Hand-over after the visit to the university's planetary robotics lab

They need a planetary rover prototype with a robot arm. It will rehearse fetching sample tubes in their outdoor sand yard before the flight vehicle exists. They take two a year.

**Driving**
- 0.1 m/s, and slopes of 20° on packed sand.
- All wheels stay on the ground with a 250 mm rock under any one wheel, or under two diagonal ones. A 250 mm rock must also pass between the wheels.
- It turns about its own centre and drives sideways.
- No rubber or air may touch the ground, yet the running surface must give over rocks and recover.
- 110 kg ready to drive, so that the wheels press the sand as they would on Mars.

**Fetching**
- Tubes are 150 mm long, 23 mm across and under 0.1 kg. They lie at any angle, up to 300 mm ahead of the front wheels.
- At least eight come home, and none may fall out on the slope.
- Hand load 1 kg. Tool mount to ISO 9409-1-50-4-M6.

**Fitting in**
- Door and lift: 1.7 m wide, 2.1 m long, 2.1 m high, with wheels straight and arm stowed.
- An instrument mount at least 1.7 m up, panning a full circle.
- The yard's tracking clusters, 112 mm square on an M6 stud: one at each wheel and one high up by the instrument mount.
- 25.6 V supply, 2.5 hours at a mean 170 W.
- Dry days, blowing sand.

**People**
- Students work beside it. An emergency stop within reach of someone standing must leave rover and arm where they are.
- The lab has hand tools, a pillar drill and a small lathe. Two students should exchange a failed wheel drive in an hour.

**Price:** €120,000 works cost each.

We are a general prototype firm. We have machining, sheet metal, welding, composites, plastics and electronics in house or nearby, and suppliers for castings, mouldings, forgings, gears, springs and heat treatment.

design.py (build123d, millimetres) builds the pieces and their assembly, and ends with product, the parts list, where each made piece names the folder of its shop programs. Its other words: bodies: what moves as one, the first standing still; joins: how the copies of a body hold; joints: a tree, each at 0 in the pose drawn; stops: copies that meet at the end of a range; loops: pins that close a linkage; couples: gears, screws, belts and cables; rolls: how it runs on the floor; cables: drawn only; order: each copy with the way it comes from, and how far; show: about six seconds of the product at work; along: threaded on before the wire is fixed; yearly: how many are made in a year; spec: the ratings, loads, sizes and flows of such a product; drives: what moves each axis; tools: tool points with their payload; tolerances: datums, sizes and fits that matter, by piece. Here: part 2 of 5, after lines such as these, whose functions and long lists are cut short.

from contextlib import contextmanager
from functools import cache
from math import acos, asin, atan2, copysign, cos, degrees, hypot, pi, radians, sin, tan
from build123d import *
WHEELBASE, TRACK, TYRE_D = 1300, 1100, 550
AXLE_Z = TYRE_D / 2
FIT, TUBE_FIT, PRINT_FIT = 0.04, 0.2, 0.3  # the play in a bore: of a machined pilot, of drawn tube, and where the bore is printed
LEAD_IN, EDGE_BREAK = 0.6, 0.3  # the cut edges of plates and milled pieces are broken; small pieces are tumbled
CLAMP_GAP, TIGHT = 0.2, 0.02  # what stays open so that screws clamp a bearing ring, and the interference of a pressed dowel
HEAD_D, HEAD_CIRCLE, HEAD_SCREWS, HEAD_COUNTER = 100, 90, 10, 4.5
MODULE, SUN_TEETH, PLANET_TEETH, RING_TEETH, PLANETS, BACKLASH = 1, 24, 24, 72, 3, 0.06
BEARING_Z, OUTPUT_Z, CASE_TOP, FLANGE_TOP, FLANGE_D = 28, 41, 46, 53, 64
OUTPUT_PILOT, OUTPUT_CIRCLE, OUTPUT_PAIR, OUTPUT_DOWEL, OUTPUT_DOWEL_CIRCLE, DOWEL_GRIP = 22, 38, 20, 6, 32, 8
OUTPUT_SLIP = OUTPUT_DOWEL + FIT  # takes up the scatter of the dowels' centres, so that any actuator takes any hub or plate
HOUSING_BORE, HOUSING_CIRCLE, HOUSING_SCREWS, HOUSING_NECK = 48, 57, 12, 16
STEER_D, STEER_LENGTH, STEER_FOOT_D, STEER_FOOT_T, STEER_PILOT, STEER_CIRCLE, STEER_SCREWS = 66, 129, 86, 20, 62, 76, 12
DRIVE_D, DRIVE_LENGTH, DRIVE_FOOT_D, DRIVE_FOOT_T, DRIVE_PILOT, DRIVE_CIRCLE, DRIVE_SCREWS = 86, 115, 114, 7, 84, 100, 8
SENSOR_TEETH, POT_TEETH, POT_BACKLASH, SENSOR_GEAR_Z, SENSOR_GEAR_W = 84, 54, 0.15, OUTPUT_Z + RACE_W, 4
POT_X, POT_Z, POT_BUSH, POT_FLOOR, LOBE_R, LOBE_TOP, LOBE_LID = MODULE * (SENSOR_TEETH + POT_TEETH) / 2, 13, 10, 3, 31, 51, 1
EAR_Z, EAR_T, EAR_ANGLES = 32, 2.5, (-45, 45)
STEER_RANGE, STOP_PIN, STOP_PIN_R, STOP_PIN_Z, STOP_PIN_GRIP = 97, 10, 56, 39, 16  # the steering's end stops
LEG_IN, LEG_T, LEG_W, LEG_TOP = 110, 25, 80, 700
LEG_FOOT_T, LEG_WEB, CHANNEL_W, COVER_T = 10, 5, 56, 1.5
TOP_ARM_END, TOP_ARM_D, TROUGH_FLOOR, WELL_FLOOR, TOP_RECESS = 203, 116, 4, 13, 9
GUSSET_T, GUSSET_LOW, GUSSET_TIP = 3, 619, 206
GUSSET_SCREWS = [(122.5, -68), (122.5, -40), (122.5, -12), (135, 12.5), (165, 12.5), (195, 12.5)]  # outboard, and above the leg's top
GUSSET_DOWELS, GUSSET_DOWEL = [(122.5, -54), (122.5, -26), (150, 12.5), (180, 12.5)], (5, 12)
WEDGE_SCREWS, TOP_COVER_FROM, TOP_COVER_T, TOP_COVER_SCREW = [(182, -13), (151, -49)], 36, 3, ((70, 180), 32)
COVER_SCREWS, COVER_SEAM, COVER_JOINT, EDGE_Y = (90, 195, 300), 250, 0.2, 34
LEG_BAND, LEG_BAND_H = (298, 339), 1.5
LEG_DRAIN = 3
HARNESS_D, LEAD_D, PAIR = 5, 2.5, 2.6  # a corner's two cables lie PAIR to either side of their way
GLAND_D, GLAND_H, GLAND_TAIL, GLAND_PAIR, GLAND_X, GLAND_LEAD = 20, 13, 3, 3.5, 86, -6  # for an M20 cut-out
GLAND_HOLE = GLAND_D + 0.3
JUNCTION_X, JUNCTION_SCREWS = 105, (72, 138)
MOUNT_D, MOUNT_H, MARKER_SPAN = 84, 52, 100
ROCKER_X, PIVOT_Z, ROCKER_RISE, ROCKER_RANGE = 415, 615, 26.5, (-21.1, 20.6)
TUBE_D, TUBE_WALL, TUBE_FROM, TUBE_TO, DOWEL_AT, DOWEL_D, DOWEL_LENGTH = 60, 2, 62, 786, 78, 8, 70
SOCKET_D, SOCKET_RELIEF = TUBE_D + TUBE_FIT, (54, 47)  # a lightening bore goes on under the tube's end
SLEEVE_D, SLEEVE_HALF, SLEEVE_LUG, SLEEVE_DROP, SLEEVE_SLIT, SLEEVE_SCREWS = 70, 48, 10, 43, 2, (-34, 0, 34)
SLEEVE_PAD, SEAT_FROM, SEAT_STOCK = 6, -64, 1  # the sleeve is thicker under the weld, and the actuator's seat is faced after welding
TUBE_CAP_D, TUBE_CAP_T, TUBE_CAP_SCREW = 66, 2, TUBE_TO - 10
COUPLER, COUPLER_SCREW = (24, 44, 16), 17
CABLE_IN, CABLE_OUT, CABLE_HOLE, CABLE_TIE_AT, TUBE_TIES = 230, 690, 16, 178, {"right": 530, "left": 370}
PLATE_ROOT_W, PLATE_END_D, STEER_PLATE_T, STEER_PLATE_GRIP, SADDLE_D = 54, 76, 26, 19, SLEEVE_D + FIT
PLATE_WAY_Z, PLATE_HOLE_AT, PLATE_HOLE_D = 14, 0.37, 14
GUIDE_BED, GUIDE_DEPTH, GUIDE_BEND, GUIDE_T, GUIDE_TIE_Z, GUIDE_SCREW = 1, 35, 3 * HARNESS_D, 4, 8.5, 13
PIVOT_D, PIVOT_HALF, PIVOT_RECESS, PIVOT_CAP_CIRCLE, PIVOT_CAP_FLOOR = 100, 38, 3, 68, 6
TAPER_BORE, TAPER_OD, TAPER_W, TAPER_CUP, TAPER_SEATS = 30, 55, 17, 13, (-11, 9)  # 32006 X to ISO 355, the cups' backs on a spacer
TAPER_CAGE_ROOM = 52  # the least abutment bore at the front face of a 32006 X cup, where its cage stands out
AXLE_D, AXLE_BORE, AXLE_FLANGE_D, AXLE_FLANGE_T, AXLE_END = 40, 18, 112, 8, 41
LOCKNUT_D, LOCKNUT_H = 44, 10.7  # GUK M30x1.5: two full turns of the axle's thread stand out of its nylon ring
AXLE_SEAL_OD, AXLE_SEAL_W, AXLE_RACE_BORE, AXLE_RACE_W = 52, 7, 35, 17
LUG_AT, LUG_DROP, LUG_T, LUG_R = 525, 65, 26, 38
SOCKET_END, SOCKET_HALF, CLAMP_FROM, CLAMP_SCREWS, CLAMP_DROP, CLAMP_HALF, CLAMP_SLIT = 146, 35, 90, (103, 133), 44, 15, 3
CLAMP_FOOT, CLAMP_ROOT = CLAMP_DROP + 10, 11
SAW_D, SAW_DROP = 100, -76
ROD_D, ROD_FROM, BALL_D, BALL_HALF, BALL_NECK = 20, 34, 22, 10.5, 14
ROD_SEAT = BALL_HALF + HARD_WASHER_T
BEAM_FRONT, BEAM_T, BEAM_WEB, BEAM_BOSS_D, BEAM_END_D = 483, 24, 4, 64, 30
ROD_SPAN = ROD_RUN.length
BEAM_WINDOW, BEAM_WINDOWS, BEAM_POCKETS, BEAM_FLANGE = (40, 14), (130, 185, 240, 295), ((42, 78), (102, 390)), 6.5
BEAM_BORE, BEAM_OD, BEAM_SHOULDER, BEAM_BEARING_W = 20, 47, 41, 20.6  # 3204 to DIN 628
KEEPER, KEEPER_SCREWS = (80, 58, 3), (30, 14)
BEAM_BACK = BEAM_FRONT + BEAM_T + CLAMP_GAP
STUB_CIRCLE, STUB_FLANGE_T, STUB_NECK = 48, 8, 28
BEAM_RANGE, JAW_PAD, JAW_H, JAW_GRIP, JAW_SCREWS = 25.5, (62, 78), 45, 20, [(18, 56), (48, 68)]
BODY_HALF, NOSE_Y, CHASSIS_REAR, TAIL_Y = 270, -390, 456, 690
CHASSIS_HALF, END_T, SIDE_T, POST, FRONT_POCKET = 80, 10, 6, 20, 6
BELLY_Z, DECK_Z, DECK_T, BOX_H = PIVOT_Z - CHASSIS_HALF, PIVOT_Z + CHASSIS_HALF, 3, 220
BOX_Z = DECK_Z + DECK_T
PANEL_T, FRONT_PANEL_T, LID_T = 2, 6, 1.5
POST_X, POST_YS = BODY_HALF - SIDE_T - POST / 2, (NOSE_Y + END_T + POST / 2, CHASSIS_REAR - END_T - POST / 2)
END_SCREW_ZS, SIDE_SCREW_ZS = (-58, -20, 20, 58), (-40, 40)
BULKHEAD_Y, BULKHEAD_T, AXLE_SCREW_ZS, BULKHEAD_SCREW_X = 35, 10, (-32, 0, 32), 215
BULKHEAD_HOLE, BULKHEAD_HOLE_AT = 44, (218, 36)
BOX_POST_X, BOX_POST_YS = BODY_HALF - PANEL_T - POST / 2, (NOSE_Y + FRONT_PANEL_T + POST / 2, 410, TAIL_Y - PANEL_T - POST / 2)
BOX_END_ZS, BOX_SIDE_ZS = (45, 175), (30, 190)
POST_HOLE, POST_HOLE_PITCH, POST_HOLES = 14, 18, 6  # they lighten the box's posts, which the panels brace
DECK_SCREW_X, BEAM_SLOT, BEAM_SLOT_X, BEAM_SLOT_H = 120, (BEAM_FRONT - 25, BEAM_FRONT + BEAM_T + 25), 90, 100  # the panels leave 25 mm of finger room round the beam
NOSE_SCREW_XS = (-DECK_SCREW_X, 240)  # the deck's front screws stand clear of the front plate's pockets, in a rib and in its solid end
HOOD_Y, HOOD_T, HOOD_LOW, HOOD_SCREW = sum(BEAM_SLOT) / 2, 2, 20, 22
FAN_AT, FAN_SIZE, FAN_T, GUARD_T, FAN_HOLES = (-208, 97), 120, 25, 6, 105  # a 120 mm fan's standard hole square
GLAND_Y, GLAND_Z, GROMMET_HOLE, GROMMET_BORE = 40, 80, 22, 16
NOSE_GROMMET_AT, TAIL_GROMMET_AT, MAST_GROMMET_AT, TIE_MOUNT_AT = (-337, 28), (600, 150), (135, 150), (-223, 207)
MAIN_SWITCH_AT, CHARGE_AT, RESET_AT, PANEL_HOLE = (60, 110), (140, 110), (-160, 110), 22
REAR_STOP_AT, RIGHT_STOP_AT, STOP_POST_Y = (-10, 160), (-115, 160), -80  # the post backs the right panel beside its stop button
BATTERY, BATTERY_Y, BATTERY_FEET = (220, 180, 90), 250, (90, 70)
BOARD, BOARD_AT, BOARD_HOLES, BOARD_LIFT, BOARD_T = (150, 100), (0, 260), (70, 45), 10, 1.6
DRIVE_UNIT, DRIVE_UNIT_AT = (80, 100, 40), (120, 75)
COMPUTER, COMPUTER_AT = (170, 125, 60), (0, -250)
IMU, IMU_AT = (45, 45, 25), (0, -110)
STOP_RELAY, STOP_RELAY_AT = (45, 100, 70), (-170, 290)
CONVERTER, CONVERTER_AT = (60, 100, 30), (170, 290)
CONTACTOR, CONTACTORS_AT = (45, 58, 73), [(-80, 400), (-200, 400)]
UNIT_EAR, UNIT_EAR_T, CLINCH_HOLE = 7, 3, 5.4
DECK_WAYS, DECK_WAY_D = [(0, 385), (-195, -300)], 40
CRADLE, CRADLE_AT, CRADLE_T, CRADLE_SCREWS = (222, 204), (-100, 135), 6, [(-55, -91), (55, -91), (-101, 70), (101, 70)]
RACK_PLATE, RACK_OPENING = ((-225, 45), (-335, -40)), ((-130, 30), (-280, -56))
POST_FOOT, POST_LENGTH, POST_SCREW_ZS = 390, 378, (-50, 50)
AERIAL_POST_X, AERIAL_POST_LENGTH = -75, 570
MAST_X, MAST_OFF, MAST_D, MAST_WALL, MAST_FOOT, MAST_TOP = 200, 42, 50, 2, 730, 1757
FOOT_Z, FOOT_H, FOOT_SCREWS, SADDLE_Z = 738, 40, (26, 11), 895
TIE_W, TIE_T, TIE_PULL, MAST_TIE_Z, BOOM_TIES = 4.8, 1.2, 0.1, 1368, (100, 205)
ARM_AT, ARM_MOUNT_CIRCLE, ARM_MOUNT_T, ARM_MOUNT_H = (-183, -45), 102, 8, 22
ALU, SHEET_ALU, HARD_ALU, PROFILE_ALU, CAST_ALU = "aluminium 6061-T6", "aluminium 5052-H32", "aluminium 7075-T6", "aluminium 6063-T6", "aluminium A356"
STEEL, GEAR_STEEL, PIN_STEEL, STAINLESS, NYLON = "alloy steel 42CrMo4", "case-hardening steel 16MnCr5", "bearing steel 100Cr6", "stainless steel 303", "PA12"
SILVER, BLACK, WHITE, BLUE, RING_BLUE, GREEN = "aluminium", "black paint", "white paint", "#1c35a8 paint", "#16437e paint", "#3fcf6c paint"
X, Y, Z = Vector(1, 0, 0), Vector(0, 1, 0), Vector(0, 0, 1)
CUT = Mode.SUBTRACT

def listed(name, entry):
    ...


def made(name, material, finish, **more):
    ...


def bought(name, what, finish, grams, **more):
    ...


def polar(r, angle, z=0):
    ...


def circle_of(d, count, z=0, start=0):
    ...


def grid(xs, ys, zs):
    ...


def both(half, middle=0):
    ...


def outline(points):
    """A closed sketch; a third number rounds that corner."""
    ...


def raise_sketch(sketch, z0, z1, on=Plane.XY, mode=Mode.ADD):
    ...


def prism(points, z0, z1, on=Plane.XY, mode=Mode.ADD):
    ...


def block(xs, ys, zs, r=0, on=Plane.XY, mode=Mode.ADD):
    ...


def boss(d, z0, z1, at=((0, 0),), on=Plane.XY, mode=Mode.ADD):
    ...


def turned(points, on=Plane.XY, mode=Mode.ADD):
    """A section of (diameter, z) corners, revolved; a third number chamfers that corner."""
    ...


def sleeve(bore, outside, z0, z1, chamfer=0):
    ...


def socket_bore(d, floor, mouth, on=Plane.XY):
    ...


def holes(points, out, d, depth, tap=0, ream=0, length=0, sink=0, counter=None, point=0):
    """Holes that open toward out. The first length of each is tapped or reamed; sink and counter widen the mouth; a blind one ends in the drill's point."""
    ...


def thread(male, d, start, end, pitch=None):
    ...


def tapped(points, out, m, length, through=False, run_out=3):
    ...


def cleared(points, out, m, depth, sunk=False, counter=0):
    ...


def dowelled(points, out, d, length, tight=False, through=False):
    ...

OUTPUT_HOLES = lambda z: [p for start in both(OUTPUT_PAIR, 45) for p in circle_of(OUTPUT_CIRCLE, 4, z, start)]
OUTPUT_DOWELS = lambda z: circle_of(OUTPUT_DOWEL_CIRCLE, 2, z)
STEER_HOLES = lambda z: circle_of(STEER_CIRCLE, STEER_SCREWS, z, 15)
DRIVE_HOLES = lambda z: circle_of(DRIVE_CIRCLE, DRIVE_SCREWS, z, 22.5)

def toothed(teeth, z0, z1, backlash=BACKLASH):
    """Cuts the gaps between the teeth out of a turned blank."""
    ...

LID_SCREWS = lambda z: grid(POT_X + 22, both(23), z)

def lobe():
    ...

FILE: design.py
@made("Sensor housing", NYLON, "black plastic")
def make_sensor_housing():
    with BuildPart() as part:
        raise_sketch(lobe(), POT_Z, LOBE_TOP)
        with BuildSketch(Plane.XY.offset(EAR_Z - 6)):  # the ears that lie on the bearing case
            Circle(HEAD_D / 2 + EAR_T)
            with Locations((HEAD_D / 2 + 30, 0)):
                Rectangle(HEAD_D, 2 * HEAD_D, mode=Mode.INTERSECT)
        extrude(amount=12)
        boss(HEAD_D + FIT, POT_Z, CASE_TOP, mode=CUT)
        boss(HEAD_D - 8, CASE_TOP, LOBE_TOP, mode=CUT)
        boss(2 * LOBE_R - 4, CASE_TOP - 2, LOBE_TOP, [(POT_X, 0)], mode=CUT)
        boss(30, POT_Z + POT_FLOOR, LOBE_TOP, [(POT_X, 0)], mode=CUT)
        dowelled([(POT_X, 0, POT_Z)], -Z, POT_BUSH, POT_FLOOR, through=True)  # reamed from the seat on the case: it fixes the gears' centres
        holes(LID_SCREWS(LOBE_TOP), Z, 2.3, 11)
        for angle in EAR_ANGLES:
            cleared([polar(HEAD_D / 2 + EAR_T, angle, EAR_Z)], polar(1, angle), 3, EAR_T + 0.5)
    return part.part


@made("Sensor lid", SHEET_ALU, BLACK)
def make_sensor_lid():
    with BuildPart() as part:
        raise_sketch(lobe(), 0, LOBE_LID)
        boss(FLANGE_D + 1, 0, LOBE_LID, mode=CUT)
        cleared(LID_SCREWS(LOBE_LID), Z, 3, LOBE_LID)
    return part.part


POT = "three-turn potentiometer 10 kOhm, 22 mm, with a knurled 6 mm shaft"


@bought("Steering potentiometer", POT, "steel", 24)
def make_potentiometer():
    with BuildPart() as part:
        turned([(0, -28), (22, -28, 1), (22, 0), (POT_BUSH, 0), (POT_BUSH, 9), (6.1, 9), (6.1, -20), (0, -20)])
    thread(True, POT_BUSH, (0, 0, POT_FLOOR), (0, 0, 9), 0.75)
    return part.part


@bought("Potentiometer shaft", POT, "steel", 8)
def make_potentiometer_shaft():
    with BuildPart() as part:
        sleeve(0, 6.04, -19.9, 26, 0.5)
    return part.part


@made("Potentiometer gear", "acetal (POM)", "white plastic")
def make_potentiometer_gear():
    tip = MODULE * (POT_TEETH + 2)
    with BuildPart() as part:
        turned([(6, -21, 0.5), (14, -21, 0.5), (14, 0), (tip, 0), (tip, SENSOR_GEAR_W), (6, SENSOR_GEAR_W)])
        toothed(POT_TEETH, 0, SENSOR_GEAR_W, POT_BACKLASH)
    return part.part


# ======== Leg

LEG_LENGTH = LEG_TOP - AXLE_Z
TOP_COVER_HOLES = lambda z: grid(TOP_COVER_SCREW[0], both(TOP_COVER_SCREW[1]), z)


@made("Leg", ALU, SILVER)
def make_leg():
    """x runs up from the axle and z outboard; the harness lies in the channel under the cover."""
    with BuildPart() as part:
        boss(LEG_W, 0, LEG_T)
        (low, high), half = LEG_BAND, LEG_W / 2
        flank = [(0, half), (low - 3, half, 5.5), (low, half + LEG_BAND_H), (high, half + LEG_BAND_H), (high + 3, half, 5.5), (LEG_LENGTH, half)]
        prism([(x, -y, *r) for x, y, *r in flank] + flank[::-1], 0, LEG_T)
        with BuildSketch() as foot:
            Circle(DRIVE_FOOT_D / 2)
            Rectangle(DRIVE_FOOT_D, LEG_W, align=(Align.MIN, Align.CENTER))
            fillet(foot.vertices().filter_by_position(Axis.X, 30, 50), 12)
        extrude(amount=LEG_FOOT_T)
        boss(DRIVE_PILOT, 0, 3, mode=CUT)
        prism([(-CHANNEL_W / 2, -CHANNEL_W / 2, 27), (LEG_LENGTH, -CHANNEL_W / 2), (LEG_LENGTH, CHANNEL_W / 2), (-CHANNEL_W / 2, CHANNEL_W / 2, 27)], LEG_FOOT_T, LEG_T, mode=CUT)
        prism([(DRIVE_FOOT_D / 2, -CHANNEL_W / 2, 11), (LEG_LENGTH, -CHANNEL_W / 2), (LEG_LENGTH, CHANNEL_W / 2), (DRIVE_FOOT_D / 2, CHANNEL_W / 2, 11)], LEG_WEB, LEG_T, mode=CUT)
        boss(HOUSING_BORE, 0, LEG_T, mode=CUT)
        block(both(17, JUNCTION_X), both(17), (0, LEG_WEB), r=6, mode=CUT)
        tapped(DRIVE_HOLES(0), -Z, 5, LEG_FOOT_T, through=True)
        tapped(grid(COVER_SCREWS, both(EDGE_Y), LEG_T), Z, 3, 7.5)
        tapped(grid(0, both(EDGE_Y), LEG_T), Z, 4, 8)
        cleared(grid(JUNCTION_SCREWS, 0, 0), -Z, 4, LEG_WEB)
        holes([(-LEG_W / 2, 0, LEG_T - 2 * LEG_DRAIN)], -X, LEG_DRAIN, (LEG_W - CHANNEL_W) / 2 + 1)
        for side in (-1, 1):
            edge = lambda points: [(LEG_LENGTH + up, side * LEG_W / 2, out - LEG_IN) for out, up in points if up < 0]
            tapped(edge(GUSSET_SCREWS), Y * side, 6, (LEG_W - CHANNEL_W) / 2, through=True)
            dowelled(edge(GUSSET_DOWELS), Y * side, GUSSET_DOWEL[0], GUSSET_DOWEL[1] - GUSSET_T, tight=True)
    return part.part


@made("Leg top", ALU, SILVER)
def make_leg_top():
    with BuildPart() as part:
        with BuildSketch() as plan:
            Circle(TOP_ARM_D / 2)
            Rectangle(TOP_ARM_END, LEG_W, align=(Align.MIN, Align.CENTER))
            fillet(plan.vertices().filter_by_position(Axis.X, 30, 50), 12)
        extrude(amount=LEG_T)
        boss(STEER_PILOT, WELL_FLOOR, LEG_T, mode=CUT)
        block((0, 70), both(5.5), (WELL_FLOOR, LEG_T), mode=CUT)  # the motor leads' way
        block((60, 140), both(20), (TROUGH_FLOOR, LEG_T), r=7, mode=CUT)
        block((LEG_IN + 2, 140), both(20), (0, TROUGH_FLOOR), r=7, mode=CUT)
        block((145, TOP_ARM_END - 5), both(24), (3, LEG_T), r=7, mode=CUT)
        boss(STEER_CIRCLE, 0, TOP_RECESS, mode=CUT)
        with BuildSketch():
            for k in range(4):
                with BuildLine(mode=Mode.PRIVATE):
                    arc = CenterArc((0, 0), 48, 90 * k + 15, 60)
                SlotArc(arc, 8)
        extrude(amount=TOP_RECESS, mode=CUT)
        tapped(STEER_HOLES(LEG_T), Z, 4, 11)
        tapped(TOP_COVER_HOLES(LEG_T), Z, 3, 7)
        for side in (-1, 1):
            edge = lambda points: [(out, side * LEG_W / 2, up) for out, up in points if up > 0]
            tapped(edge(GUSSET_SCREWS), Y * side, 6, 11, run_out=2)
            dowelled(edge(GUSSET_DOWELS), Y * side, GUSSET_DOWEL[0], GUSSET_DOWEL[1] - GUSSET_T, tight=True)
    return part.part


WEDGE_LOW, LEG_OUT = GUSSET_LOW - LEG_TOP, LEG_IN + LEG_T


@made("Gusset", SHEET_ALU, SILVER)
def make_gusset():
    with BuildPart() as part:
        prism([(LEG_IN, WEDGE_LOW, 3), (LEG_OUT + 2, WEDGE_LOW, 3), (GUSSET_TIP, 2, 6), (GUSSET_TIP, LEG_T, 6), (LEG_IN, LEG_T, 14)], 0, GUSSET_T)
        cleared([(*p, GUSSET_T) for p in GUSSET_SCREWS], Z, 6, GUSSET_T)
        dowelled([(*p, GUSSET_T) for p in GUSSET_DOWELS], Z, GUSSET_DOWEL[0], GUSSET_T, through=True)
        cleared([(*p, GUSSET_T) for p in WEDGE_SCREWS], Z, 3, GUSSET_T)
    return part.part


@made("Corner cover", NYLON, BLUE)
def make_corner_cover():
    """It shuts the way to both motors. Like the two leg covers it is bedded in silicone sealant, which also fills its joint with the steering housing."""
    gap, top = 0.3, LEG_T + TOP_COVER_T
    with BuildPart() as part:
        prism([(LEG_OUT + gap, WEDGE_LOW), (LEG_OUT + 2, WEDGE_LOW), (GUSSET_TIP + 1, -1, 6), (GUSSET_TIP + 1, top, 4), (TOP_COVER_FROM, top), (TOP_COVER_FROM, LEG_T),
               (TOP_ARM_END + gap, LEG_T), (TOP_ARM_END + gap, -gap), (LEG_OUT + gap, -gap)], *both(LEG_W / 2))
        prism([(LEG_OUT, WEDGE_LOW + 4), (TOP_ARM_END - 2, 0), (LEG_OUT, 0)], *both(LEG_W / 2 - 8), mode=CUT)
        boss(STEER_FOOT_D + 2 * COVER_JOINT, -top, -LEG_T, on=Plane.XZ, mode=CUT)
        boss(GLAND_HOLE, -top, -LEG_T, [(GLAND_X, 0)], on=Plane.XZ, mode=CUT)
        cleared([(p.X, top, p.Y) for p in TOP_COVER_HOLES(0)], Y, 3, TOP_COVER_T)
        for side in (-1, 1):
            holes([(*p, side * LEG_W / 2) for p in WEDGE_SCREWS], Z * side, 2.3, 8)
    return part.part


@made("Leg cover", SHEET_ALU, BLUE)
def make_leg_cover():
    with BuildPart() as part:
        boss(LEG_W, 0, COVER_T)
        block((0, COVER_SEAM - COVER_JOINT), both(LEG_W / 2), (0, COVER_T))
        cleared(grid(COVER_SCREWS[:-1], both(EDGE_Y), COVER_T), Z, 3, COVER_T)
        cleared(grid(0, both(EDGE_Y), COVER_T), Z, 4, COVER_T)
    return part.part


@made("Upper leg cover", SHEET_ALU, BLUE)
def make_upper_leg_cover():
    with BuildPart() as part:
        block((COVER_SEAM, GUSSET_LOW - AXLE_Z - COVER_JOINT), both(LEG_W / 2), (0, COVER_T))
        cleared(grid(COVER_SCREWS[-1], both(EDGE_Y), COVER_T), Z, 3, COVER_T)
    return part.part


def cable_gland(wall, leads=()):
    """Its halves close round cables that have their plugs on; the slit rubber insert seals and grips each of them."""
    with BuildPart() as part:
        turned([(0, -wall - GLAND_TAIL), (GLAND_D - 1, -wall - GLAND_TAIL), (GLAND_D + 1.3, -wall), (GLAND_D, -wall), (GLAND_D, 0), (28, 0), (28, 4, 0.5), (23, 4), (23, GLAND_H, 2), (0, GLAND_H)])
        for d, at in [(HARNESS_D, (0, y)) for y in both(GLAND_PAIR)] + [(LEAD_D, (x, 0)) for x in leads]:
            boss(d, -wall - GLAND_TAIL, GLAND_H, [at], mode=CUT)
    return part.part


@bought("Leg gland", "split snap-in cable gland M20, IP65, with strain relief, for a 3 mm wall; insert 2 x 5 and 1 x 2.5", "black plastic", 9, material="PA6")
def make_leg_gland():
    return cable_gland(TOP_COVER_T, [GLAND_LEAD])


@bought("Junction box", "die-cast junction box 90 x 50 x 20 with a block of keyed sockets", SILVER, 110)
def make_junction_box():
    with BuildPart() as part:
        block(both(45, JUNCTION_X), both(25), (-20, 0), r=6)
        fillet(part.edges().group_by(Axis.Z)[0], 3)
        block(both(14, JUNCTION_X), both(14), (0, 22), r=4)
        tapped(grid(JUNCTION_SCREWS, 0, 0), Z, 4, 9)
    return part.part


@made("Marker mount", NYLON, GREEN)
def make_marker_mount():
    with BuildPart() as part:
        block(both(MOUNT_D / 2 - 3), both(MOUNT_D / 2), (0, MOUNT_H), r=22)
        block(both(26), both(MOUNT_D), (4, MOUNT_H - 5), mode=CUT)
        block(both(26), both(3), (4, MOUNT_H - 24))
        block(both(3), both(22), (4, MOUNT_H - 24))
        block(both(12), (14, MOUNT_H - 14), both(MOUNT_D), r=4, on=Plane.YZ, mode=CUT)
        cleared(grid(0, both(EDGE_Y), 4), Z, 4, 4)
        holes(grid(0, both(EDGE_Y), MOUNT_H), Z, 9, 5)
        cleared([(0, 0, MOUNT_H)], Z, 6, 5)
    return part.part


@bought("Tracking marker", "active motion-capture marker cluster with its own cell, on an M6 stud", "#1d2f45 plastic", 110)
def make_tracking_marker():
    tips = circle_of(MARKER_SPAN * 2**0.5, 4, 0, 45)
    with BuildPart() as part:
        with BuildSketch() as star:
            Rectangle(MARKER_SPAN + 12, MARKER_SPAN + 12)
            with PolarLocations(MARKER_SPAN - 3, 4):
                Circle(58, mode=CUT)
            fillet(star.vertices(), 6)
        extrude(amount=16)
        fillet(part.edges().group_by(Axis.Z)[-1], 3)
        block(both(28), both(28), (16, 21), r=8)
        with Locations(*[tip + Z * 18 for tip in tips]):
            Sphere(6)
        boss(6, -14, 0)
    thread(True, 6, (0, 0, 0), (0, 0, -14))
    return part.part


# ======== Rockers: x runs fore and aft, y up and z outboard from the pivot

STEER_PLATE_Z = LEG_TOP + LEG_T + STEER_LENGTH + FLANGE_TOP
STEER_OUT = TRACK / 2 - ROCKER_X
AXLE_FROM = BODY_HALF - ROCKER_X
AXLE_HOLES = lambda z: grid(both(BULKHEAD_Y), AXLE_SCREW_ZS, z)
CAP_HOLES = lambda z: circle_of(PIVOT_CAP_CIRCLE, 3, z, 90)


def along_rocker(way, s, up=0, z=0):
    """The point s along one of the two tubes, and up from its axis."""
    p = Vector(s, up, z).rotate(Axis.Z, ROCKER_RISE)
    return Vector(way * p.X, p.Y, z)


@made("Pivot housing", ALU, SILVER)
def make_pivot_housing():
    corner = lambda way, s, up, *r: (*tuple(along_rocker(way, s, up))[:2], *r)
    crotch = SOCKET_HALF / cos(radians(ROCKER_RISE))
    with BuildPart() as part:
        with BuildSketch() as side:
            add(outline([corner(1, SOCKET_END, -SOCKET_HALF), corner(1, SOCKET_END, SOCKET_HALF), (0, crotch), corner(-1, SOCKET_END, SOCKET_HALF),
                         corner(-1, SOCKET_END, -SOCKET_HALF), (0, -crotch)]))
            Circle(PIVOT_D / 2)
            fillet([v for v in side.vertices() if abs(hypot(v.X, v.Y) - PIVOT_D / 2) < 0.01], 14)
        extrude(amount=PIVOT_HALF, both=True)
        for way in (-1, 1):
            low, out = -CLAMP_FOOT, along_rocker(way, 1)
            prism([corner(way, TUBE_FROM, -SOCKET_HALF), corner(way, CLAMP_FROM, -SOCKET_HALF, CLAMP_ROOT), corner(way, CLAMP_FROM, low, 1), corner(way, SOCKET_END, low), corner(way, SOCKET_END, 0)], *both(CLAMP_HALF))
            socket_bore(SOCKET_D, TUBE_FROM, SOCKET_END, Plane((0, 0, 0), z_dir=out))
            boss(SOCKET_RELIEF[0], SOCKET_RELIEF[1], TUBE_FROM, on=Plane((0, 0, 0), z_dir=out), mode=CUT)
            with BuildSketch(Plane.XY.offset(-CLAMP_SLIT / 2)):  # the slit, as the saw leaves it
                SlotCenterPoint(corner(way, SOCKET_END, SAW_DROP), corner(way, CLAMP_SCREWS[0], SAW_DROP), SAW_D)
            extrude(amount=CLAMP_SLIT, mode=CUT)
            for z in (-PIVOT_HALF, PIVOT_HALF - PIVOT_RECESS):
                prism([corner(way, 48, -26, 7), corner(way, SOCKET_END - 9, -26, 7), corner(way, SOCKET_END - 9, 26, 7), corner(way, 48, 26, 7)], z, z + PIVOT_RECESS, mode=CUT)
            cleared([along_rocker(way, s, -CLAMP_DROP, CLAMP_HALF) for s in CLAMP_SCREWS], Z, 8, CLAMP_HALF - CLAMP_SLIT / 2)
            tapped([along_rocker(way, s, -CLAMP_DROP, -CLAMP_SLIT / 2) for s in CLAMP_SCREWS], Z, 8, CLAMP_HALF - CLAMP_SLIT / 2, through=True)
            holes([along_rocker(way, DOWEL_AT, 0, PIVOT_HALF - PIVOT_RECESS)], Z, DOWEL_D - 0.2, 2 * (PIVOT_HALF - PIVOT_RECESS), ream=DOWEL_D - 0.02)
        boss(AXLE_SEAL_OD, *both(PIVOT_HALF), mode=CUT)
        boss(TAPER_OD, TAPER_SEATS[0] - TAPER_CUP, PIVOT_HALF, mode=CUT)
        tapped(CAP_HOLES(PIVOT_HALF), Z, 4, 10)
    return part.part


@made("Rocker tube", ALU, SILVER)
def make_rocker_tube():
    with BuildPart() as part:
        sleeve(TUBE_D - 2 * TUBE_WALL, TUBE_D, TUBE_FROM, TUBE_TO)
        holes([(-TUBE_D / 2, 0, CABLE_IN)], -X, CABLE_HOLE, 5)
        holes([(TUBE_D / 2, 0, CABLE_OUT)], X, CABLE_HOLE, 5)
        holes([(TUBE_D / 2, 0, DOWEL_AT)], X, DOWEL_D - 0.2, TUBE_D, ream=DOWEL_D + FIT)
        holes([(-TUBE_D / 2, 0, CABLE_OUT)], -X, DOWEL_D - 0.2, 5, ream=DOWEL_D + FIT)
        for out in (Y, -Y):
            tapped([out * TUBE_D / 2 + Z * TUBE_CAP_SCREW], out, 3, TUBE_WALL + 0.5, through=True)
    return part.part


@listed("Tube dowel", {"bought": f"ISO2338 {DOWEL_D}x{DOWEL_LENGTH}"})
def make_tube_dowel():
    """It sets the steering axis upright, and keeps the tube from turning in its clamp."""
    with BuildPart() as part:
        sleeve(0, DOWEL_D, 0, DOWEL_LENGTH, 0.8)
    return part.part


SLEEVE_HOLES = lambda x: grid(x, SLEEVE_DROP, SLEEVE_SCREWS)


@made("Tube sleeve", ALU, SILVER)
def make_tube_sleeve():
    """A split clamp: x runs outboard and y down to its screws. A dowel sets the steering axis upright.
    Under the weld its wall is 9 to 11 thick, a third of the plate. It is bored, slit and reamed after welding."""
    with BuildPart() as part:
        with BuildSketch() as end:
            with Locations((SLEEVE_PAD / 2, 0)):
                SlotCenterToCenter(SLEEVE_PAD, SLEEVE_D)
            add(outline([(-SLEEVE_LUG, 0), (SLEEVE_LUG, 0), (SLEEVE_LUG, SLEEVE_DROP + 6, 2), (-SLEEVE_LUG, SLEEVE_DROP + 6, 2)]))
            fillet([v for v in end.vertices() if abs(abs(v.X) - SLEEVE_LUG) < 0.01 and v.Y < SLEEVE_D / 2], 10.5)
        extrude(amount=SLEEVE_HALF, both=True)
        for way in (-1, 1):
            socket_bore(SOCKET_D, 0, way * SLEEVE_HALF)
        block(both(SLEEVE_SLIT / 2), (0, SLEEVE_D), both(SLEEVE_HALF), mode=CUT)
        cleared(SLEEVE_HOLES(-SLEEVE_LUG - 4), -X, 6, SLEEVE_LUG + 4 - SLEEVE_SLIT / 2, counter=4)
        tapped(SLEEVE_HOLES(SLEEVE_SLIT / 2), -X, 6, SLEEVE_LUG, through=True)  # right through the lug and the fillet at its root
        dowelled([(-SLEEVE_D / 2, 0, 0)], -X, DOWEL_D, 8, tight=True, through=True)
        holes([(SLEEVE_D / 2 + SLEEVE_PAD, 0, 0)], X, CABLE_HOLE, SLEEVE_PAD + 8)
    return part.part


TUBE_CAP_FROM = CABLE_OUT + SLEEVE_HALF + 1
COUPLER_HOLES = lambda z: grid(0, both(COUPLER_SCREW), z)


@made("Tube cap", ALU, SILVER)
def make_tube_cap():
    with BuildPart() as part:
        turned([(SOCKET_D, TUBE_CAP_FROM, 0.5), (TUBE_CAP_D, TUBE_CAP_FROM, 0.5), (TUBE_CAP_D, TUBE_TO + TUBE_CAP_T, 1), (0, TUBE_TO + TUBE_CAP_T), (0, TUBE_TO), (SOCKET_D, TUBE_TO)])
        cleared(COUPLER_HOLES(TUBE_TO + TUBE_CAP_T), Z, 3, TUBE_CAP_T)
        for out in (Y, -Y):
            cleared([out * TUBE_CAP_D / 2 + Z * TUBE_CAP_SCREW], out, 3, (TUBE_CAP_D - TUBE_D) / 2 + 0.5)
    return part.part


@bought("Harness coupler", "feed-through block with two rows of keyed, latching sockets, 6 A a pole", "dark grey plastic", 20)
def make_harness_coupler():
    # It comes out with the tube's cap, and there the cables from the body and those from the leg unplug
    with BuildPart() as part:
        block(both(COUPLER[0] / 2), both(COUPLER[1] / 2), (-COUPLER[2], 0), r=3)
        tapped(COUPLER_HOLES(0), Z, 3, 7.5)
    return part.part


def sleeve_axis(way):
    """The rocker tube's axis at the plate's root, seen from the steering axis: x runs outboard, and z up from the plate's underside."""
    root, run = along_rocker(way, CABLE_OUT), along_rocker(way, 1)
    return Plane((-STEER_OUT, root.X - way * WHEELBASE / 2, PIVOT_Z + root.Y - STEER_PLATE_Z), x_dir=X, z_dir=(0, run.X, run.Y))


def steering_plate_flanks(way):
    """Where the two straight sides leave the root, and where they run into the round end."""
    root = sleeve_axis(way).origin
    near = [Vector(root.X + 18, root.Y + side * PLATE_ROOT_W / 2) for side in (-1, 1)]
    return near, [polar(PLATE_END_D / 2, degrees(atan2(p.Y, p.X) - side * acos(PLATE_END_D / 2 / p.length))) for p, side in zip(near, (-1, 1))]


def steering_plate_outline(way):
    near, far = steering_plate_flanks(way)
    with BuildSketch() as sketch:
        with BuildLine():
            Polyline(far[1], near[1], near[0], far[0])
            ThreePointArc(far[0], (PLATE_END_D / 2, 0), far[1])
        make_face()
    return sketch.sketch


def steering_plate_way(way):
    """The harness's way through the plate: in at the saddle, along a bore to a corner, and out by the flank toward the tube's end."""
    root, flanks = sleeve_axis(way).origin, list(zip(*steering_plate_flanks(way), (-1, 1)))[::way]
    mouths = [(a + (b - a) * PLATE_HOLE_AT + Z * PLATE_WAY_Z, Z.cross(b - a).normalized() * side) for a, b, side in flanks]
    start = Vector(root.X + SLEEVE_PAD + SADDLE_D / 2, root.Y, PLATE_WAY_Z)
    return start, Axis(start, Z * PLATE_WAY_Z - start).intersect(Axis(*mouths[1])), mouths


def guide_seat(way):
    """Where the harness leaves the plate: z runs out of the flank, and x along it toward the actuator."""
    mouth, out = steering_plate_way(way)[2][1]
    return Plane(mouth, x_dir=out.cross(Z) * way, z_dir=out)


def steering_plate(way):
    """Its root is a closed section, welded to the sleeve all round: a blocked wheel's peak pull gives it 35 MPa of shear."""
    start, corner, (blind, (mouth, out)) = steering_plate_way(way)
    back = (start - corner).normalized()
    with BuildPart() as part:
        raise_sketch(steering_plate_outline(way), -SEAT_STOCK, STEER_PLATE_T)
        boss(SADDLE_D, *both(100), [(SLEEVE_PAD, 0)], on=sleeve_axis(way), mode=CUT)
        block((SEAT_FROM, PLATE_END_D), both(PLATE_END_D), (-SEAT_STOCK, 0), mode=CUT)
        boss(OUTPUT_PILOT, 0, 3.5, mode=CUT)
        cleared(OUTPUT_HOLES(STEER_PLATE_T), Z, 6, STEER_PLATE_T, counter=STEER_PLATE_T - STEER_PLATE_GRIP)
        dowelled(OUTPUT_DOWELS(0), -Z, OUTPUT_SLIP, DOWEL_GRIP + 0.5)
        dowelled([(-STOP_PIN_R, 0, 0)], -Z, STOP_PIN, STOP_PIN_GRIP, tight=True)
        holes([start + back * 6], back, CABLE_HOLE, (start - corner).length + 10, point=118)
        holes([mouth], out, PLATE_HOLE_D, (mouth - corner).length + 2, point=118, sink=PLATE_HOLE_D + 2)
        holes(blind[:1], blind[1], 11, 8, point=118)
        tapped([guide_seat(way).from_local_coords(X * GUIDE_SCREW)], out, 3, 7)
    return part.part


@made("Steering plate", ALU, SILVER)
def make_steering_plate():
    return steering_plate(1)


@made("Mirrored steering plate", ALU, SILVER)
def make_mirrored_steering_plate():
    return steering_plate(-1)


GUIDE_WAY, GUIDE_TONGUE = GUIDE_BED + HARNESS_D / 2, (5, 11)


@made("Cable guide", NYLON, "black plastic")
def make_cable_guide():
    """Its nose reaches into the plate and leads the cables round the corner of the two drillings, 7 clear of the edge. Outside they are tied to its tongue."""
    (thick, wide), r, bead = GUIDE_TONGUE, PLATE_HOLE_D / 2, GUIDE_TIE_Z + TIE_W / 2 + 0.2
    with BuildPart() as part:
        with BuildSketch(Plane.XZ) as nose:
            add(outline([(-GUIDE_BEND, 0), (-GUIDE_BEND, -GUIDE_DEPTH), (GUIDE_BED, -GUIDE_DEPTH, GUIDE_BEND - HARNESS_D / 2), (GUIDE_BED, 0)]))
            Rectangle(2 * r, 2 * GUIDE_DEPTH, mode=Mode.INTERSECT)
            fillet(nose.vertices().sort_by(Axis.Y)[0], 2)
        extrude(amount=r, both=True)
        boss(PLATE_HOLE_D - PRINT_FIT, -GUIDE_DEPTH, 0, mode=Mode.INTERSECT)
        block((-r - 2, GUIDE_SCREW + 4.5), both(r + 3), (0, GUIDE_T), r=5)
        block((GUIDE_BED, r), (-wide / 2, r + 3), (0, GUIDE_T), mode=CUT)  # the cables are laid in from the side
        for more, zs in ((0, (GUIDE_T, bead)), (1.5, (bead, bead + 2))):
            block((GUIDE_BED - thick - more, GUIDE_BED), both(wide / 2 + more), zs, r=2)
        cleared([(GUIDE_SCREW, 0, GUIDE_T)], Z, 3, GUIDE_T)
    return part.part


@made("Rod lug", ALU, SILVER)
def make_rod_lug():
    """A collar on the rear tube; x runs outboard and y down to the tie rod's bolt."""
    with BuildPart() as part:
        with BuildSketch() as side:
            Circle(LUG_R)
            add(outline([(-LUG_R, 0), (-ROD_SEAT, 0), (-ROD_SEAT, LUG_DROP + 15, 2), (-LUG_R, LUG_DROP + 15, 2)]))
            fillet(side.vertices().sort_by_distance((-ROD_SEAT, LUG_R, 0))[0], 6.5)
            Circle(SOCKET_D / 2, mode=CUT)
        extrude(amount=LUG_T / 2, both=True)
        tapped([(-ROD_SEAT, LUG_DROP, 0)], X, 10, LUG_R - ROD_SEAT, through=True)
    return part.part


@made("Rocker axle", HARD_ALU, SILVER)
def make_rocker_axle():
    seat, collar, journal_end = TAPER_SEATS[0] - TAPER_W, AXLE_FROM + AXLE_FLANGE_T, TAPER_SEATS[1] + TAPER_W - 3
    with BuildPart() as part:
        turned([(AXLE_BORE, AXLE_FROM - 4, 0.5), (AXLE_D - 0.3, AXLE_FROM - 4, 0.5), (AXLE_D - 0.3, AXLE_FROM), (AXLE_FLANGE_D, AXLE_FROM, 0.5), (AXLE_FLANGE_D, collar, 0.5),
                (AXLE_D, collar, 5), (AXLE_D, seat - AXLE_RACE_W, 0.3), (AXLE_RACE_BORE + 2 * TIGHT, seat - AXLE_RACE_W), (AXLE_RACE_BORE + 2 * TIGHT, seat - CLAMP_GAP, 0.5),
                (TAPER_BORE - 0.01, seat - CLAMP_GAP), (TAPER_BORE - 0.01, journal_end), (TAPER_BORE - 2.4, journal_end), (TAPER_BORE - 2.4, journal_end + 3),
                (TAPER_BORE, journal_end + 3), (TAPER_BORE, AXLE_END, 1.2), (AXLE_BORE, AXLE_END, 0.5)])
        cleared(AXLE_HOLES(AXLE_FROM), -Z, 6, AXLE_FLANGE_T)
    return part.part


@bought("Axle seal race", "hardened and ground inner ring IR 35 x 40 x 17, plunge-ground for seals", "steel", 39)
def make_axle_seal_race():
    with BuildPart() as part:
        turned([(AXLE_RACE_BORE, 0, 0.5), (AXLE_D, 0, 0.3), (AXLE_D, AXLE_RACE_W, LEAD_IN), (AXLE_RACE_BORE, AXLE_RACE_W, 0.3)])
    return part.part


@made("Bearing spacer", ALU, SILVER)
def make_bearing_spacer():
    with BuildPart() as part:
        sleeve(48, TAPER_OD - 0.1, 0, TAPER_SEATS[1] - TAPER_SEATS[0], 0.5)
    return part.part


CAP_Z = PIVOT_HALF + CLAMP_GAP
CAP_NOSE = CAP_Z - TAPER_SEATS[1] - TAPER_CUP

@made("Pivot cap", ALU, SILVER)
def make_pivot_cap():
    """Its nose clamps both cups and their spacer against the housing's shoulder."""
    with BuildPart() as part:
        turned([(0, PIVOT_CAP_FLOOR), (TAPER_CAGE_ROOM, PIVOT_CAP_FLOOR), (TAPER_CAGE_ROOM, -CAP_NOSE, 0.2), (TAPER_OD - FIT, -CAP_NOSE, 0.3), (TAPER_OD - FIT, 0), (80, 0, 0.3), (80, 4, 1),
                (57, 4), (57, PIVOT_CAP_FLOOR + 3, 1), (0, PIVOT_CAP_FLOOR + 3)])
        cleared(CAP_HOLES(4), Z, 4, 4)
    return part.part


@bought("Axle seal", "radial shaft seal 40 x 52 x 7, NBR in a steel case", "black plastic", 12)
def make_axle_seal():
    with BuildPart() as part:
        sleeve(AXLE_D + 0.06, AXLE_SEAL_OD + 0.1, 0, AXLE_SEAL_W, 0.5)  # its spring-loaded lip presses on the race
    return part.part


@bought("Axle locknut", "self-locking bearing nut GUK M30x1.5", "steel", 45)
def make_axle_locknut():
    with BuildPart() as part:
        turned([(TAPER_BORE, 0), (LOCKNUT_D, 0, 2), (LOCKNUT_D, LOCKNUT_H - 3), (38, LOCKNUT_H - 3), (38, LOCKNUT_H, 1), (TAPER_BORE, LOCKNUT_H)])
        with PolarLocations(LOCKNUT_D / 2, 4):
            Box(4, 5, 2 * LOCKNUT_H, mode=CUT)
    thread(False, TAPER_BORE, (0, 0, 0), (0, 0, LOCKNUT_H), 1.5)
    return part.part


@bought("Rocker angle sensor", "absolute magnetic encoder, 18 mm body, 5 V", "black plastic", 12)
def make_rocker_angle_sensor():
    with BuildPart() as part:
        sleeve(0, AXLE_BORE - 0.1, -16, 0, 0.5)
    return part.part


@listed("Sensor magnet", {"bought": "MAGNET 6x2"})
def make_sensor_magnet():
    with BuildPart() as part:
        boss(6, 0, 2)
    return part.part


# ======== Differential: z runs rearward

BEAM_SEAT = -BEAM_BEARING_W
STUB_LENGTH = BEAM_BACK - CHASSIS_REAR
STUB_HOLES = lambda z: circle_of(STUB_CIRCLE, 4, z, 45)
KEEPER_HOLES = lambda z: grid(*map(both, KEEPER_SCREWS), z)
JAW_HOLES = lambda z, way=1: [Vector(side * x, way * y, z) for x, y in JAW_SCREWS for side in (-1, 1)]
BEAM_TAPER = degrees(asin((BEAM_BOSS_D - BEAM_END_D) / 2 / ROCKER_X))


@made("Differential beam", ALU, SILVER)
def make_differential_beam():
    """With the rover on two diagonal wheels it lies on its stops, where it is solid. Each rod then carries 900 N, 320 N of it across the beam, which gives 100 MPa."""
    inside = lambda x: BEAM_BOSS_D / 2 - BEAM_FLANGE - x * tan(radians(BEAM_TAPER))
    with BuildPart() as part:
        with BuildSketch():
            lean = 90 - BEAM_TAPER
            near, far = polar(BEAM_BOSS_D / 2, lean), X * ROCKER_X + polar(BEAM_END_D / 2, lean)
            with BuildLine():
                RadiusArc((0, BEAM_BOSS_D / 2), near, BEAM_BOSS_D / 2)
                Line(near, far)
                RadiusArc(far, (ROCKER_X + BEAM_END_D / 2, 0), BEAM_END_D / 2)
                mirror(about=Plane.XZ)
                mirror(about=Plane.YZ)
            make_face()
        extrude(amount=BEAM_T, dir=-Z)
        for way in (-1, 1):
            for a, b in BEAM_POCKETS:
                prism([(way * x, side * inside(x), 7) for x, side in ((a, -1), (b, -1), (b, 1), (a, 1))], BEAM_WEB - BEAM_T, 0, mode=CUT)
            with BuildSketch():
                with Locations(*[(way * x, 0) for x in BEAM_WINDOWS]):
                    SlotOverall(*BEAM_WINDOW)
            extrude(amount=-BEAM_T, mode=CUT)
        boss(BEAM_OD, BEAM_SEAT + CLAMP_GAP, 0, mode=CUT)
        boss(BEAM_SHOULDER, -BEAM_T, 0, mode=CUT)
        tapped(grid(both(ROCKER_X), 0, 0), Z, 10, BEAM_T, through=True)
        tapped(KEEPER_HOLES(0), Z, 4, 10)
    return part.part


@made("Bearing keeper", SHEET_ALU, SILVER)
def make_bearing_keeper():
    """It clamps the outer ring of the beam's bearing all round, and takes the rods' 620 N of thrust on the stops."""
    wide, high, thick = KEEPER
    with BuildPart() as part:
        block(both(wide / 2), both(high / 2), (0, thick), r=14)
        boss(BEAM_SHOULDER, 0, thick, mode=CUT)
        cleared(KEEPER_HOLES(thick), Z, 4, thick)
    return part.part


@made("Differential stub", STAINLESS, "stainless steel")
def make_differential_stub():
    seat = STUB_LENGTH + BEAM_SEAT
    with BuildPart() as part:
        turned([(0, -4), (30 - FIT, -4, 0.5), (30 - FIT, 0), (62, 0, 0.5), (62, STUB_FLANGE_T, 0.5), (STUB_NECK, STUB_FLANGE_T, 3), (STUB_NECK, seat, 0.3), (BEAM_BORE, seat),
                (BEAM_BORE, STUB_LENGTH - 0.2, 0.5), (0, STUB_LENGTH - 0.2)])
        cleared(STUB_HOLES(0), -Z, 6, STUB_FLANGE_T)
        tapped([(0, 0, STUB_LENGTH - 0.2)], Z, 8, 16)
    return part.part


@made("Stop jaw", HARD_ALU, SILVER)
def make_stop_jaw():
    """One above the beam and one below it: at either end of its swing the beam lies on a pad of each."""
    slope, back = radians(BEAM_RANGE - BEAM_TAPER), CHASSIS_HALF - 1
    near, far = ((x, BEAM_BOSS_D / 2 / cos(slope) + x * tan(slope), 2) for x in JAW_PAD)
    half = [(14, BEAM_BOSS_D / 2 + 12, 5), (near[0] - 7, near[1], 8), near, far, (far[0], back, 2)]
    with BuildPart() as part:
        prism(half + [(-x, y, r) for x, y, r in half[::-1]], 0, JAW_H)
        cleared(JAW_HOLES(JAW_H), Z, 8, JAW_H, counter=JAW_H - JAW_GRIP)
    return part.part


ROD_END = "high-misalignment rod end M10, PTFE-lined, 10 mm bore, ball 21 wide, 22 degrees each way"


@bought("Rod end eye", ROD_END, "steel", 45)
def make_rod_end_eye():
    """Its bolt lies along z, and its shank along x."""
    with BuildPart() as part:
        Cylinder(15, 8)
        boss(10, 13, 50, on=Plane.YZ)
        Sphere(BALL_D / 2 + 0.04, mode=CUT)
    thread(True, 10, (22, 0, 0), (50, 0, 0))
    return part.part


@bought("Rod end ball", ROD_END, "chrome", 35)
def make_rod_end_ball():
    with BuildPart() as part:
        Sphere(BALL_D / 2)
        Cylinder(BALL_NECK / 2, 2 * BALL_HALF)
        Cylinder((10 + FIT) / 2, 2 * BALL_D, mode=CUT)
    return part.part


@made("Tie rod", ALU, SILVER)
def make_tie_rod():
    with BuildPart() as part:
        sleeve(0, ROD_D, ROD_FROM, ROD_SPAN - ROD_FROM, 1.5)
        tapped([(0, 0, ROD_FROM)], -Z, 10, 20)
        tapped([(0, 0, ROD_SPAN - ROD_FROM)], Z, 10, 20)
    return part.part


# ======== Chassis: the end plates' outer faces are at z = 0, and y = 0 at the height of the pivots

END_HOLES = lambda z: grid(both(POST_X), END_SCREW_ZS, z)
ARM_HOLES = lambda z: [polar(ARM_MOUNT_CIRCLE / 2, angle, z) for angle in (-118, -40, 40, 118)]
DECK_SCREWS = lambda z: grid(NOSE_SCREW_XS, NOSE_Y + END_T / 2, z) + grid(both(DECK_SCREW_X), CHASSIS_REAR - END_T / 2, z) + grid(both(BULKHEAD_SCREW_X), both(BULKHEAD_Y), z)
FLOOR_SCREWS = lambda z: grid(both(POST_X), POST_YS[0], z) + grid(both(BULKHEAD_SCREW_X), -BULKHEAD_Y, z)
TRAY_SCREWS = lambda z: grid(both(BULKHEAD_SCREW_X), BULKHEAD_Y, z) + grid(both(POST_X), POST_YS[1], z) + grid(both(DECK_SCREW_X), CHASSIS_REAR - END_T / 2, z)
BOX_POSTS = lambda z: grid(both(BOX_POST_X), BOX_POST_YS, z) + grid(AERIAL_POST_X, BOX_POST_YS[-1], z) + grid(-BOX_POST_X, STOP_POST_Y, z)
BATTERY_SCREWS = lambda y, z: grid(both(BATTERY_FEET[0]), both(BATTERY_FEET[1], y), z)
BOARD_SCREWS = lambda at, z: grid(both(BOARD_HOLES[0], at[0]), both(BOARD_HOLES[1], at[1]), z)
RACK_HOLES = lambda z: grid(*[(low + 8, high - 8) for low, high in RACK_PLATE], z)
CRADLE_HOLES = lambda at, z: [Vector(at[0] + x, at[1] + y, z) for x, y in CRADLE_SCREWS]
FAN_SCREWS = lambda at, z: grid(both(FAN_HOLES / 2, at[0]), both(FAN_HOLES / 2, at[1]), z)
UNIT_EARS = lambda size, at, z: grid(at[0], both(size[1] / 2 + UNIT_EAR, at[1]), z)
DRIVE_UNITS = [(sx * DRIVE_UNIT_AT[0], sy * DRIVE_UNIT_AT[1]) for sx in (-1, 1) for sy in (-1, 1)]
DECK_UNITS = [(COMPUTER, COMPUTER_AT), (IMU, IMU_AT), (STOP_RELAY, STOP_RELAY_AT), (CONVERTER, CONVERTER_AT), *[(CONTACTOR, at) for at in CONTACTORS_AT],
              *[(DRIVE_UNIT, at) for at in DRIVE_UNITS]]
HOOD_HOLES = lambda z: grid(BEAM_SLOT_X - UNIT_EAR, both(HOOD_SCREW), z)
UNIT_SCREWS = lambda z: [p for size, at in DECK_UNITS for p in UNIT_EARS(size, at, z)] + [Vector(s * p.X, HOOD_Y + p.Y, z) for p in HOOD_HOLES(z) for s in (-1, 1)]


def end_plate(pockets, depth, screw_xs):
    block(both(BODY_HALF), both(CHASSIS_HALF), (-END_T, 0))
    for xs, ys in pockets:
        block(xs, ys, (-depth, 0), r=11, mode=CUT)
    cleared(END_HOLES(0), Z, 6, END_T)
    tapped(grid(screw_xs, CHASSIS_HALF, -END_T / 2), Y, 4, 11)


@made("Front plate", ALU, "#dcdee2 paint")
def make_front_plate():
    with BuildPart() as part:
        end_plate([((-116, -24), (-72, 72)), ((24, 238), (-72, 72)), ((-184, -124), (20, 72))], FRONT_POCKET, NOSE_SCREW_XS)
        for corners in ([(-236, 72), (-190, 72), (-190, 20)], [(-238, 66), (-238, 14), (-192, 14)]):  # a rib runs from the corner to the arm's base
            prism([(*corner, 4) for corner in corners], -FRONT_POCKET, 0, mode=CUT)
        boss(50, -END_T, 0, [ARM_AT], mode=CUT)
        tapped([Vector(ARM_AT) + p.rotate(Axis.Z, 90) for p in ARM_HOLES(0)] + grid(0, POST_SCREW_ZS, 0), Z, 6, END_T, through=True)
    return part.part


@made("Rear plate", ALU, SILVER)
def make_rear_plate():
    with BuildPart() as part:
        end_plate([((-238, -76), (-62, 62)), ((76, 238), (-62, 62))], END_T, both(DECK_SCREW_X))
        boss(30, -END_T, 0, mode=CUT)
        tapped(STUB_HOLES(0), Z, 6, END_T, through=True)
        tapped(JAW_HOLES(0) + JAW_HOLES(0, -1), Z, 8, END_T, through=True)
        tapped(grid(both(DECK_SCREW_X), -CHASSIS_HALF, -END_T / 2), -Y, 4, 11)
    return part.part


def truss(x0, x1, half, bays, z0, z1, middle=0):
    """Triangular windows between diagonal bars."""
    step = (x1 - x0) / (bays + 1)
    for k in range(bays):
        x, y = x0 + (k + 1) * step, half * (-1) ** k
        prism([(x - step + 14, middle - y, 7), (x + step - 14, middle - y, 7), (x, middle + y, 7)], z0, z1, mode=CUT)


@made("Side plate", SHEET_ALU, SILVER)
def make_side_plate():
    with BuildPart() as part:
        block((NOSE_Y + END_T, CHASSIS_REAR - END_T), both(CHASSIS_HALF), (0, SIDE_T))
        truss(-360, -55, 60, 3, 0, SIDE_T)
        truss(55, 426, 60, 3, 0, SIDE_T)
        boss(AXLE_D, 0, SIDE_T, mode=CUT)
        cleared(AXLE_HOLES(SIDE_T) + grid(POST_YS, SIDE_SCREW_ZS, SIDE_T), Z, 6, SIDE_T)
    return part.part


@made("Bulkhead", ALU, SILVER)
def make_bulkhead():
    half = BODY_HALF - SIDE_T
    with BuildPart() as part:
        block(both(half), both(CHASSIS_HALF), both(BULKHEAD_T / 2))
        truss(-235, 235, 64, 5, *both(BULKHEAD_T / 2))
        boss(BULKHEAD_HOLE, *both(BULKHEAD_T / 2), grid(both(BULKHEAD_HOLE_AT[0]), BULKHEAD_HOLE_AT[1], 0), mode=CUT)
        for way in (-1, 1):
            tapped(grid(way * half, AXLE_SCREW_ZS, 0), X * way, 6, 13)
            tapped(grid(both(BULKHEAD_SCREW_X), way * CHASSIS_HALF, 0), Y * way, 4, 11)
    return part.part


@made("Corner post", ALU, SILVER)
def make_corner_post():
    with BuildPart() as part:
        Box(POST, POST, 2 * CHASSIS_HALF)
        tapped(grid(0, POST / 2, END_SCREW_ZS), Y, 6, POST, through=True)
        tapped(grid(POST / 2, 0, SIDE_SCREW_ZS), X, 6, POST, through=True)
        for way in (Z, -Z):
            tapped([way * CHASSIS_HALF], way, 4, 10)
    return part.part


@made("Floor", SHEET_ALU, SILVER)
def make_floor():
    with BuildPart() as part:
        block(both(BODY_HALF), (NOSE_Y, -0.5), (0, PANEL_T), r=3)
        for y in (-280, -125):
            truss(-260, 260, 66, 3, 0, PANEL_T, y)
        cleared(FLOOR_SCREWS(PANEL_T), Z, 4, PANEL_T)
    return part.part


@made("Battery tray", SHEET_ALU, SILVER)
def make_battery_tray():
    # The battery is lowered out of the belly on it
    with BuildPart() as part:
        block(both(BODY_HALF), (0.5, CHASSIS_REAR), (0, DECK_T), r=3)
        truss(-260, 260, 44, 3, 0, DECK_T, 102)
        for x in both(182):
            block(both(58, x), (170, 410), (0, DECK_T), r=12, mode=CUT)
        block(both(100), (355, 425), (0, DECK_T), r=12, mode=CUT)
        cleared(TRAY_SCREWS(DECK_T), Z, 4, DECK_T)
        cleared(BATTERY_SCREWS(BATTERY_Y, DECK_T), Z, 6, DECK_T)
    return part.part


@made("Deck", SHEET_ALU, SILVER)
def make_deck():
    with BuildPart() as part:
        block(both(BODY_HALF), (NOSE_Y, TAIL_Y), (0, DECK_T))
        for xs in ((-BODY_HALF - 10, -BEAM_SLOT_X), (BEAM_SLOT_X, BODY_HALF + 10)):  # the differential beam swings up through these
            block(xs, BEAM_SLOT, (0, DECK_T), r=6, mode=CUT)
        boss(DECK_WAY_D, 0, DECK_T, DECK_WAYS, mode=CUT)
        cleared(DECK_SCREWS(DECK_T), Z, 4, DECK_T, sunk=True)
        cleared(BOX_POSTS(0), -Z, 4, DECK_T, sunk=True)
        holes(UNIT_SCREWS(DECK_T), Z, CLINCH_HOLE, DECK_T)
        tapped(BOARD_SCREWS(BOARD_AT, DECK_T), Z, 3, DECK_T, through=True)
    return part.part


# ======== Equipment box: the panels' inner faces are at z = 0, and y = 0 on the deck

FOOT_HOLES = lambda x, y, z: grid(both(FOOT_SCREWS[0], x), both(FOOT_SCREWS[1], y), z)


@made("Box post", ALU, SILVER)
def make_box_post():
    with BuildPart() as part:
        block(both(POST / 2), both(POST / 2), (0, BOX_H))
        tapped([(0, 0, 0)], -Z, 4, 11)
        tapped([(0, 0, BOX_H)], Z, 4, 11)
        tapped(grid(0, POST / 2, BOX_END_ZS), Y, 4, 12)
        tapped(grid(POST / 2, 0, BOX_SIDE_ZS), X, 4, 12)
        holes(grid(0, POST / 2, [BOX_H / 2 + POST_HOLE_PITCH * (k - (POST_HOLES - 1) / 2) for k in range(POST_HOLES)]), Y, POST_HOLE, POST)
    return part.part


@made("Front panel", SHEET_ALU, WHITE)
def make_front_panel():
    t = FRONT_PANEL_T
    with BuildPart() as part:
        block(both(BODY_HALF), (0, BOX_H), (0, t))
        cleared(grid(both(BOX_POST_X), BOX_END_ZS, t), Z, 4, t)
        cleared(FOOT_HOLES(MAST_X, FOOT_Z + FOOT_H / 2 - BOX_Z, t) + grid(MAST_X, SADDLE_Z - BOX_Z, t), Z, 6, t)
        tapped(CRADLE_HOLES(CRADLE_AT, t), Z, 5, t, through=True)
        boss(GROMMET_HOLE, 0, t, [MAST_GROMMET_AT], mode=CUT)
    return part.part


@made("Rear panel", SHEET_ALU, WHITE)
def make_rear_panel():
    with BuildPart() as part:
        block(both(BODY_HALF), (0, BOX_H), (0, PANEL_T))
        cleared(grid((*both(BOX_POST_X), AERIAL_POST_X), BOX_END_ZS, PANEL_T), Z, 4, PANEL_T)
        boss(PANEL_HOLE + 0.3, 0, PANEL_T, [MAIN_SWITCH_AT, CHARGE_AT, RESET_AT, REAR_STOP_AT], mode=CUT)
        x, y = MAIN_SWITCH_AT
        block(both(1.6, x), (y, y + 13), (0, PANEL_T), mode=CUT)  # the keyway of IEC 60947-5-1
    return part.part


SIDE_GLANDS = [(y, GLAND_Z) for y in both(GLAND_Y)]
SIDE_GROMMETS = [NOSE_GROMMET_AT, TAIL_GROMMET_AT]


def side_panel():
    block((NOSE_Y + FRONT_PANEL_T, TAIL_Y - PANEL_T), (0, BOX_H), (0, PANEL_T))
    block(BEAM_SLOT, (-10, BEAM_SLOT_H), (0, PANEL_T), r=6, mode=CUT)
    boss(GLAND_HOLE, 0, PANEL_T, SIDE_GLANDS, mode=CUT)
    cleared(grid(BOX_POST_YS, BOX_SIDE_ZS, PANEL_T), Z, 4, PANEL_T)


@made("Right panel", SHEET_ALU, WHITE)
def make_right_panel():
    with BuildPart() as part:
        side_panel()
        boss(GROMMET_HOLE, 0, PANEL_T, SIDE_GROMMETS, mode=CUT)
        boss(FAN_SIZE - 2, 0, PANEL_T, [FAN_AT], mode=CUT)
        boss(PANEL_HOLE + 0.3, 0, PANEL_T, [RIGHT_STOP_AT], mode=CUT)
        cleared(grid(STOP_POST_Y, BOX_SIDE_ZS, PANEL_T), Z, 4, PANEL_T)
        cleared(FAN_SCREWS(FAN_AT, PANEL_T), Z, 4, PANEL_T)
    return part.part


@made("Left panel", SHEET_ALU, WHITE)
def make_left_panel():
    with BuildPart() as part:
        side_panel()
        with BuildSketch():  # the air outlet
            with Locations((290, BOX_H / 2)):
                with GridLocations(12, 0, 14, 1):
                    SlotOverall(110, 6, rotation=90)
        extrude(amount=PANEL_T, mode=CUT)
    return part.part


@made("Lid", SHEET_ALU, "dark grey paint")
def make_lid():
    with BuildPart() as part:
        block(both(BODY_HALF + 2), (NOSE_Y, TAIL_Y), (0, LID_T), r=3)
        block(*RACK_OPENING, (0, LID_T), r=6, mode=CUT)
        cleared(BOX_POSTS(LID_T) + RACK_HOLES(LID_T), Z, 4, LID_T)
    return part.part


@made("Beam hood", NYLON, "white plastic")
def make_beam_hood():
    # It shuts the box off from the slot in which the differential beam swings
    half, edge = (BEAM_SLOT[1] - BEAM_SLOT[0]) / 2, BODY_HALF - PANEL_T
    with BuildPart() as part:
        block((BEAM_SLOT_X - 2 * UNIT_EAR, BEAM_SLOT_X), both(half + HOOD_T), (0, UNIT_EAR_T))
        for wall, mode in ((HOOD_T, Mode.ADD), (0, CUT)):
            prism([(BEAM_SLOT_X - wall, 0), (edge, 0), (edge, BEAM_SLOT_H + 1.2 * wall), (BEAM_SLOT_X - wall, HOOD_LOW + wall)], *both(half + wall), on=Plane.XZ, mode=mode)
        cleared(HOOD_HOLES(UNIT_EAR_T), Z, 4, UNIT_EAR_T)
    return part.part
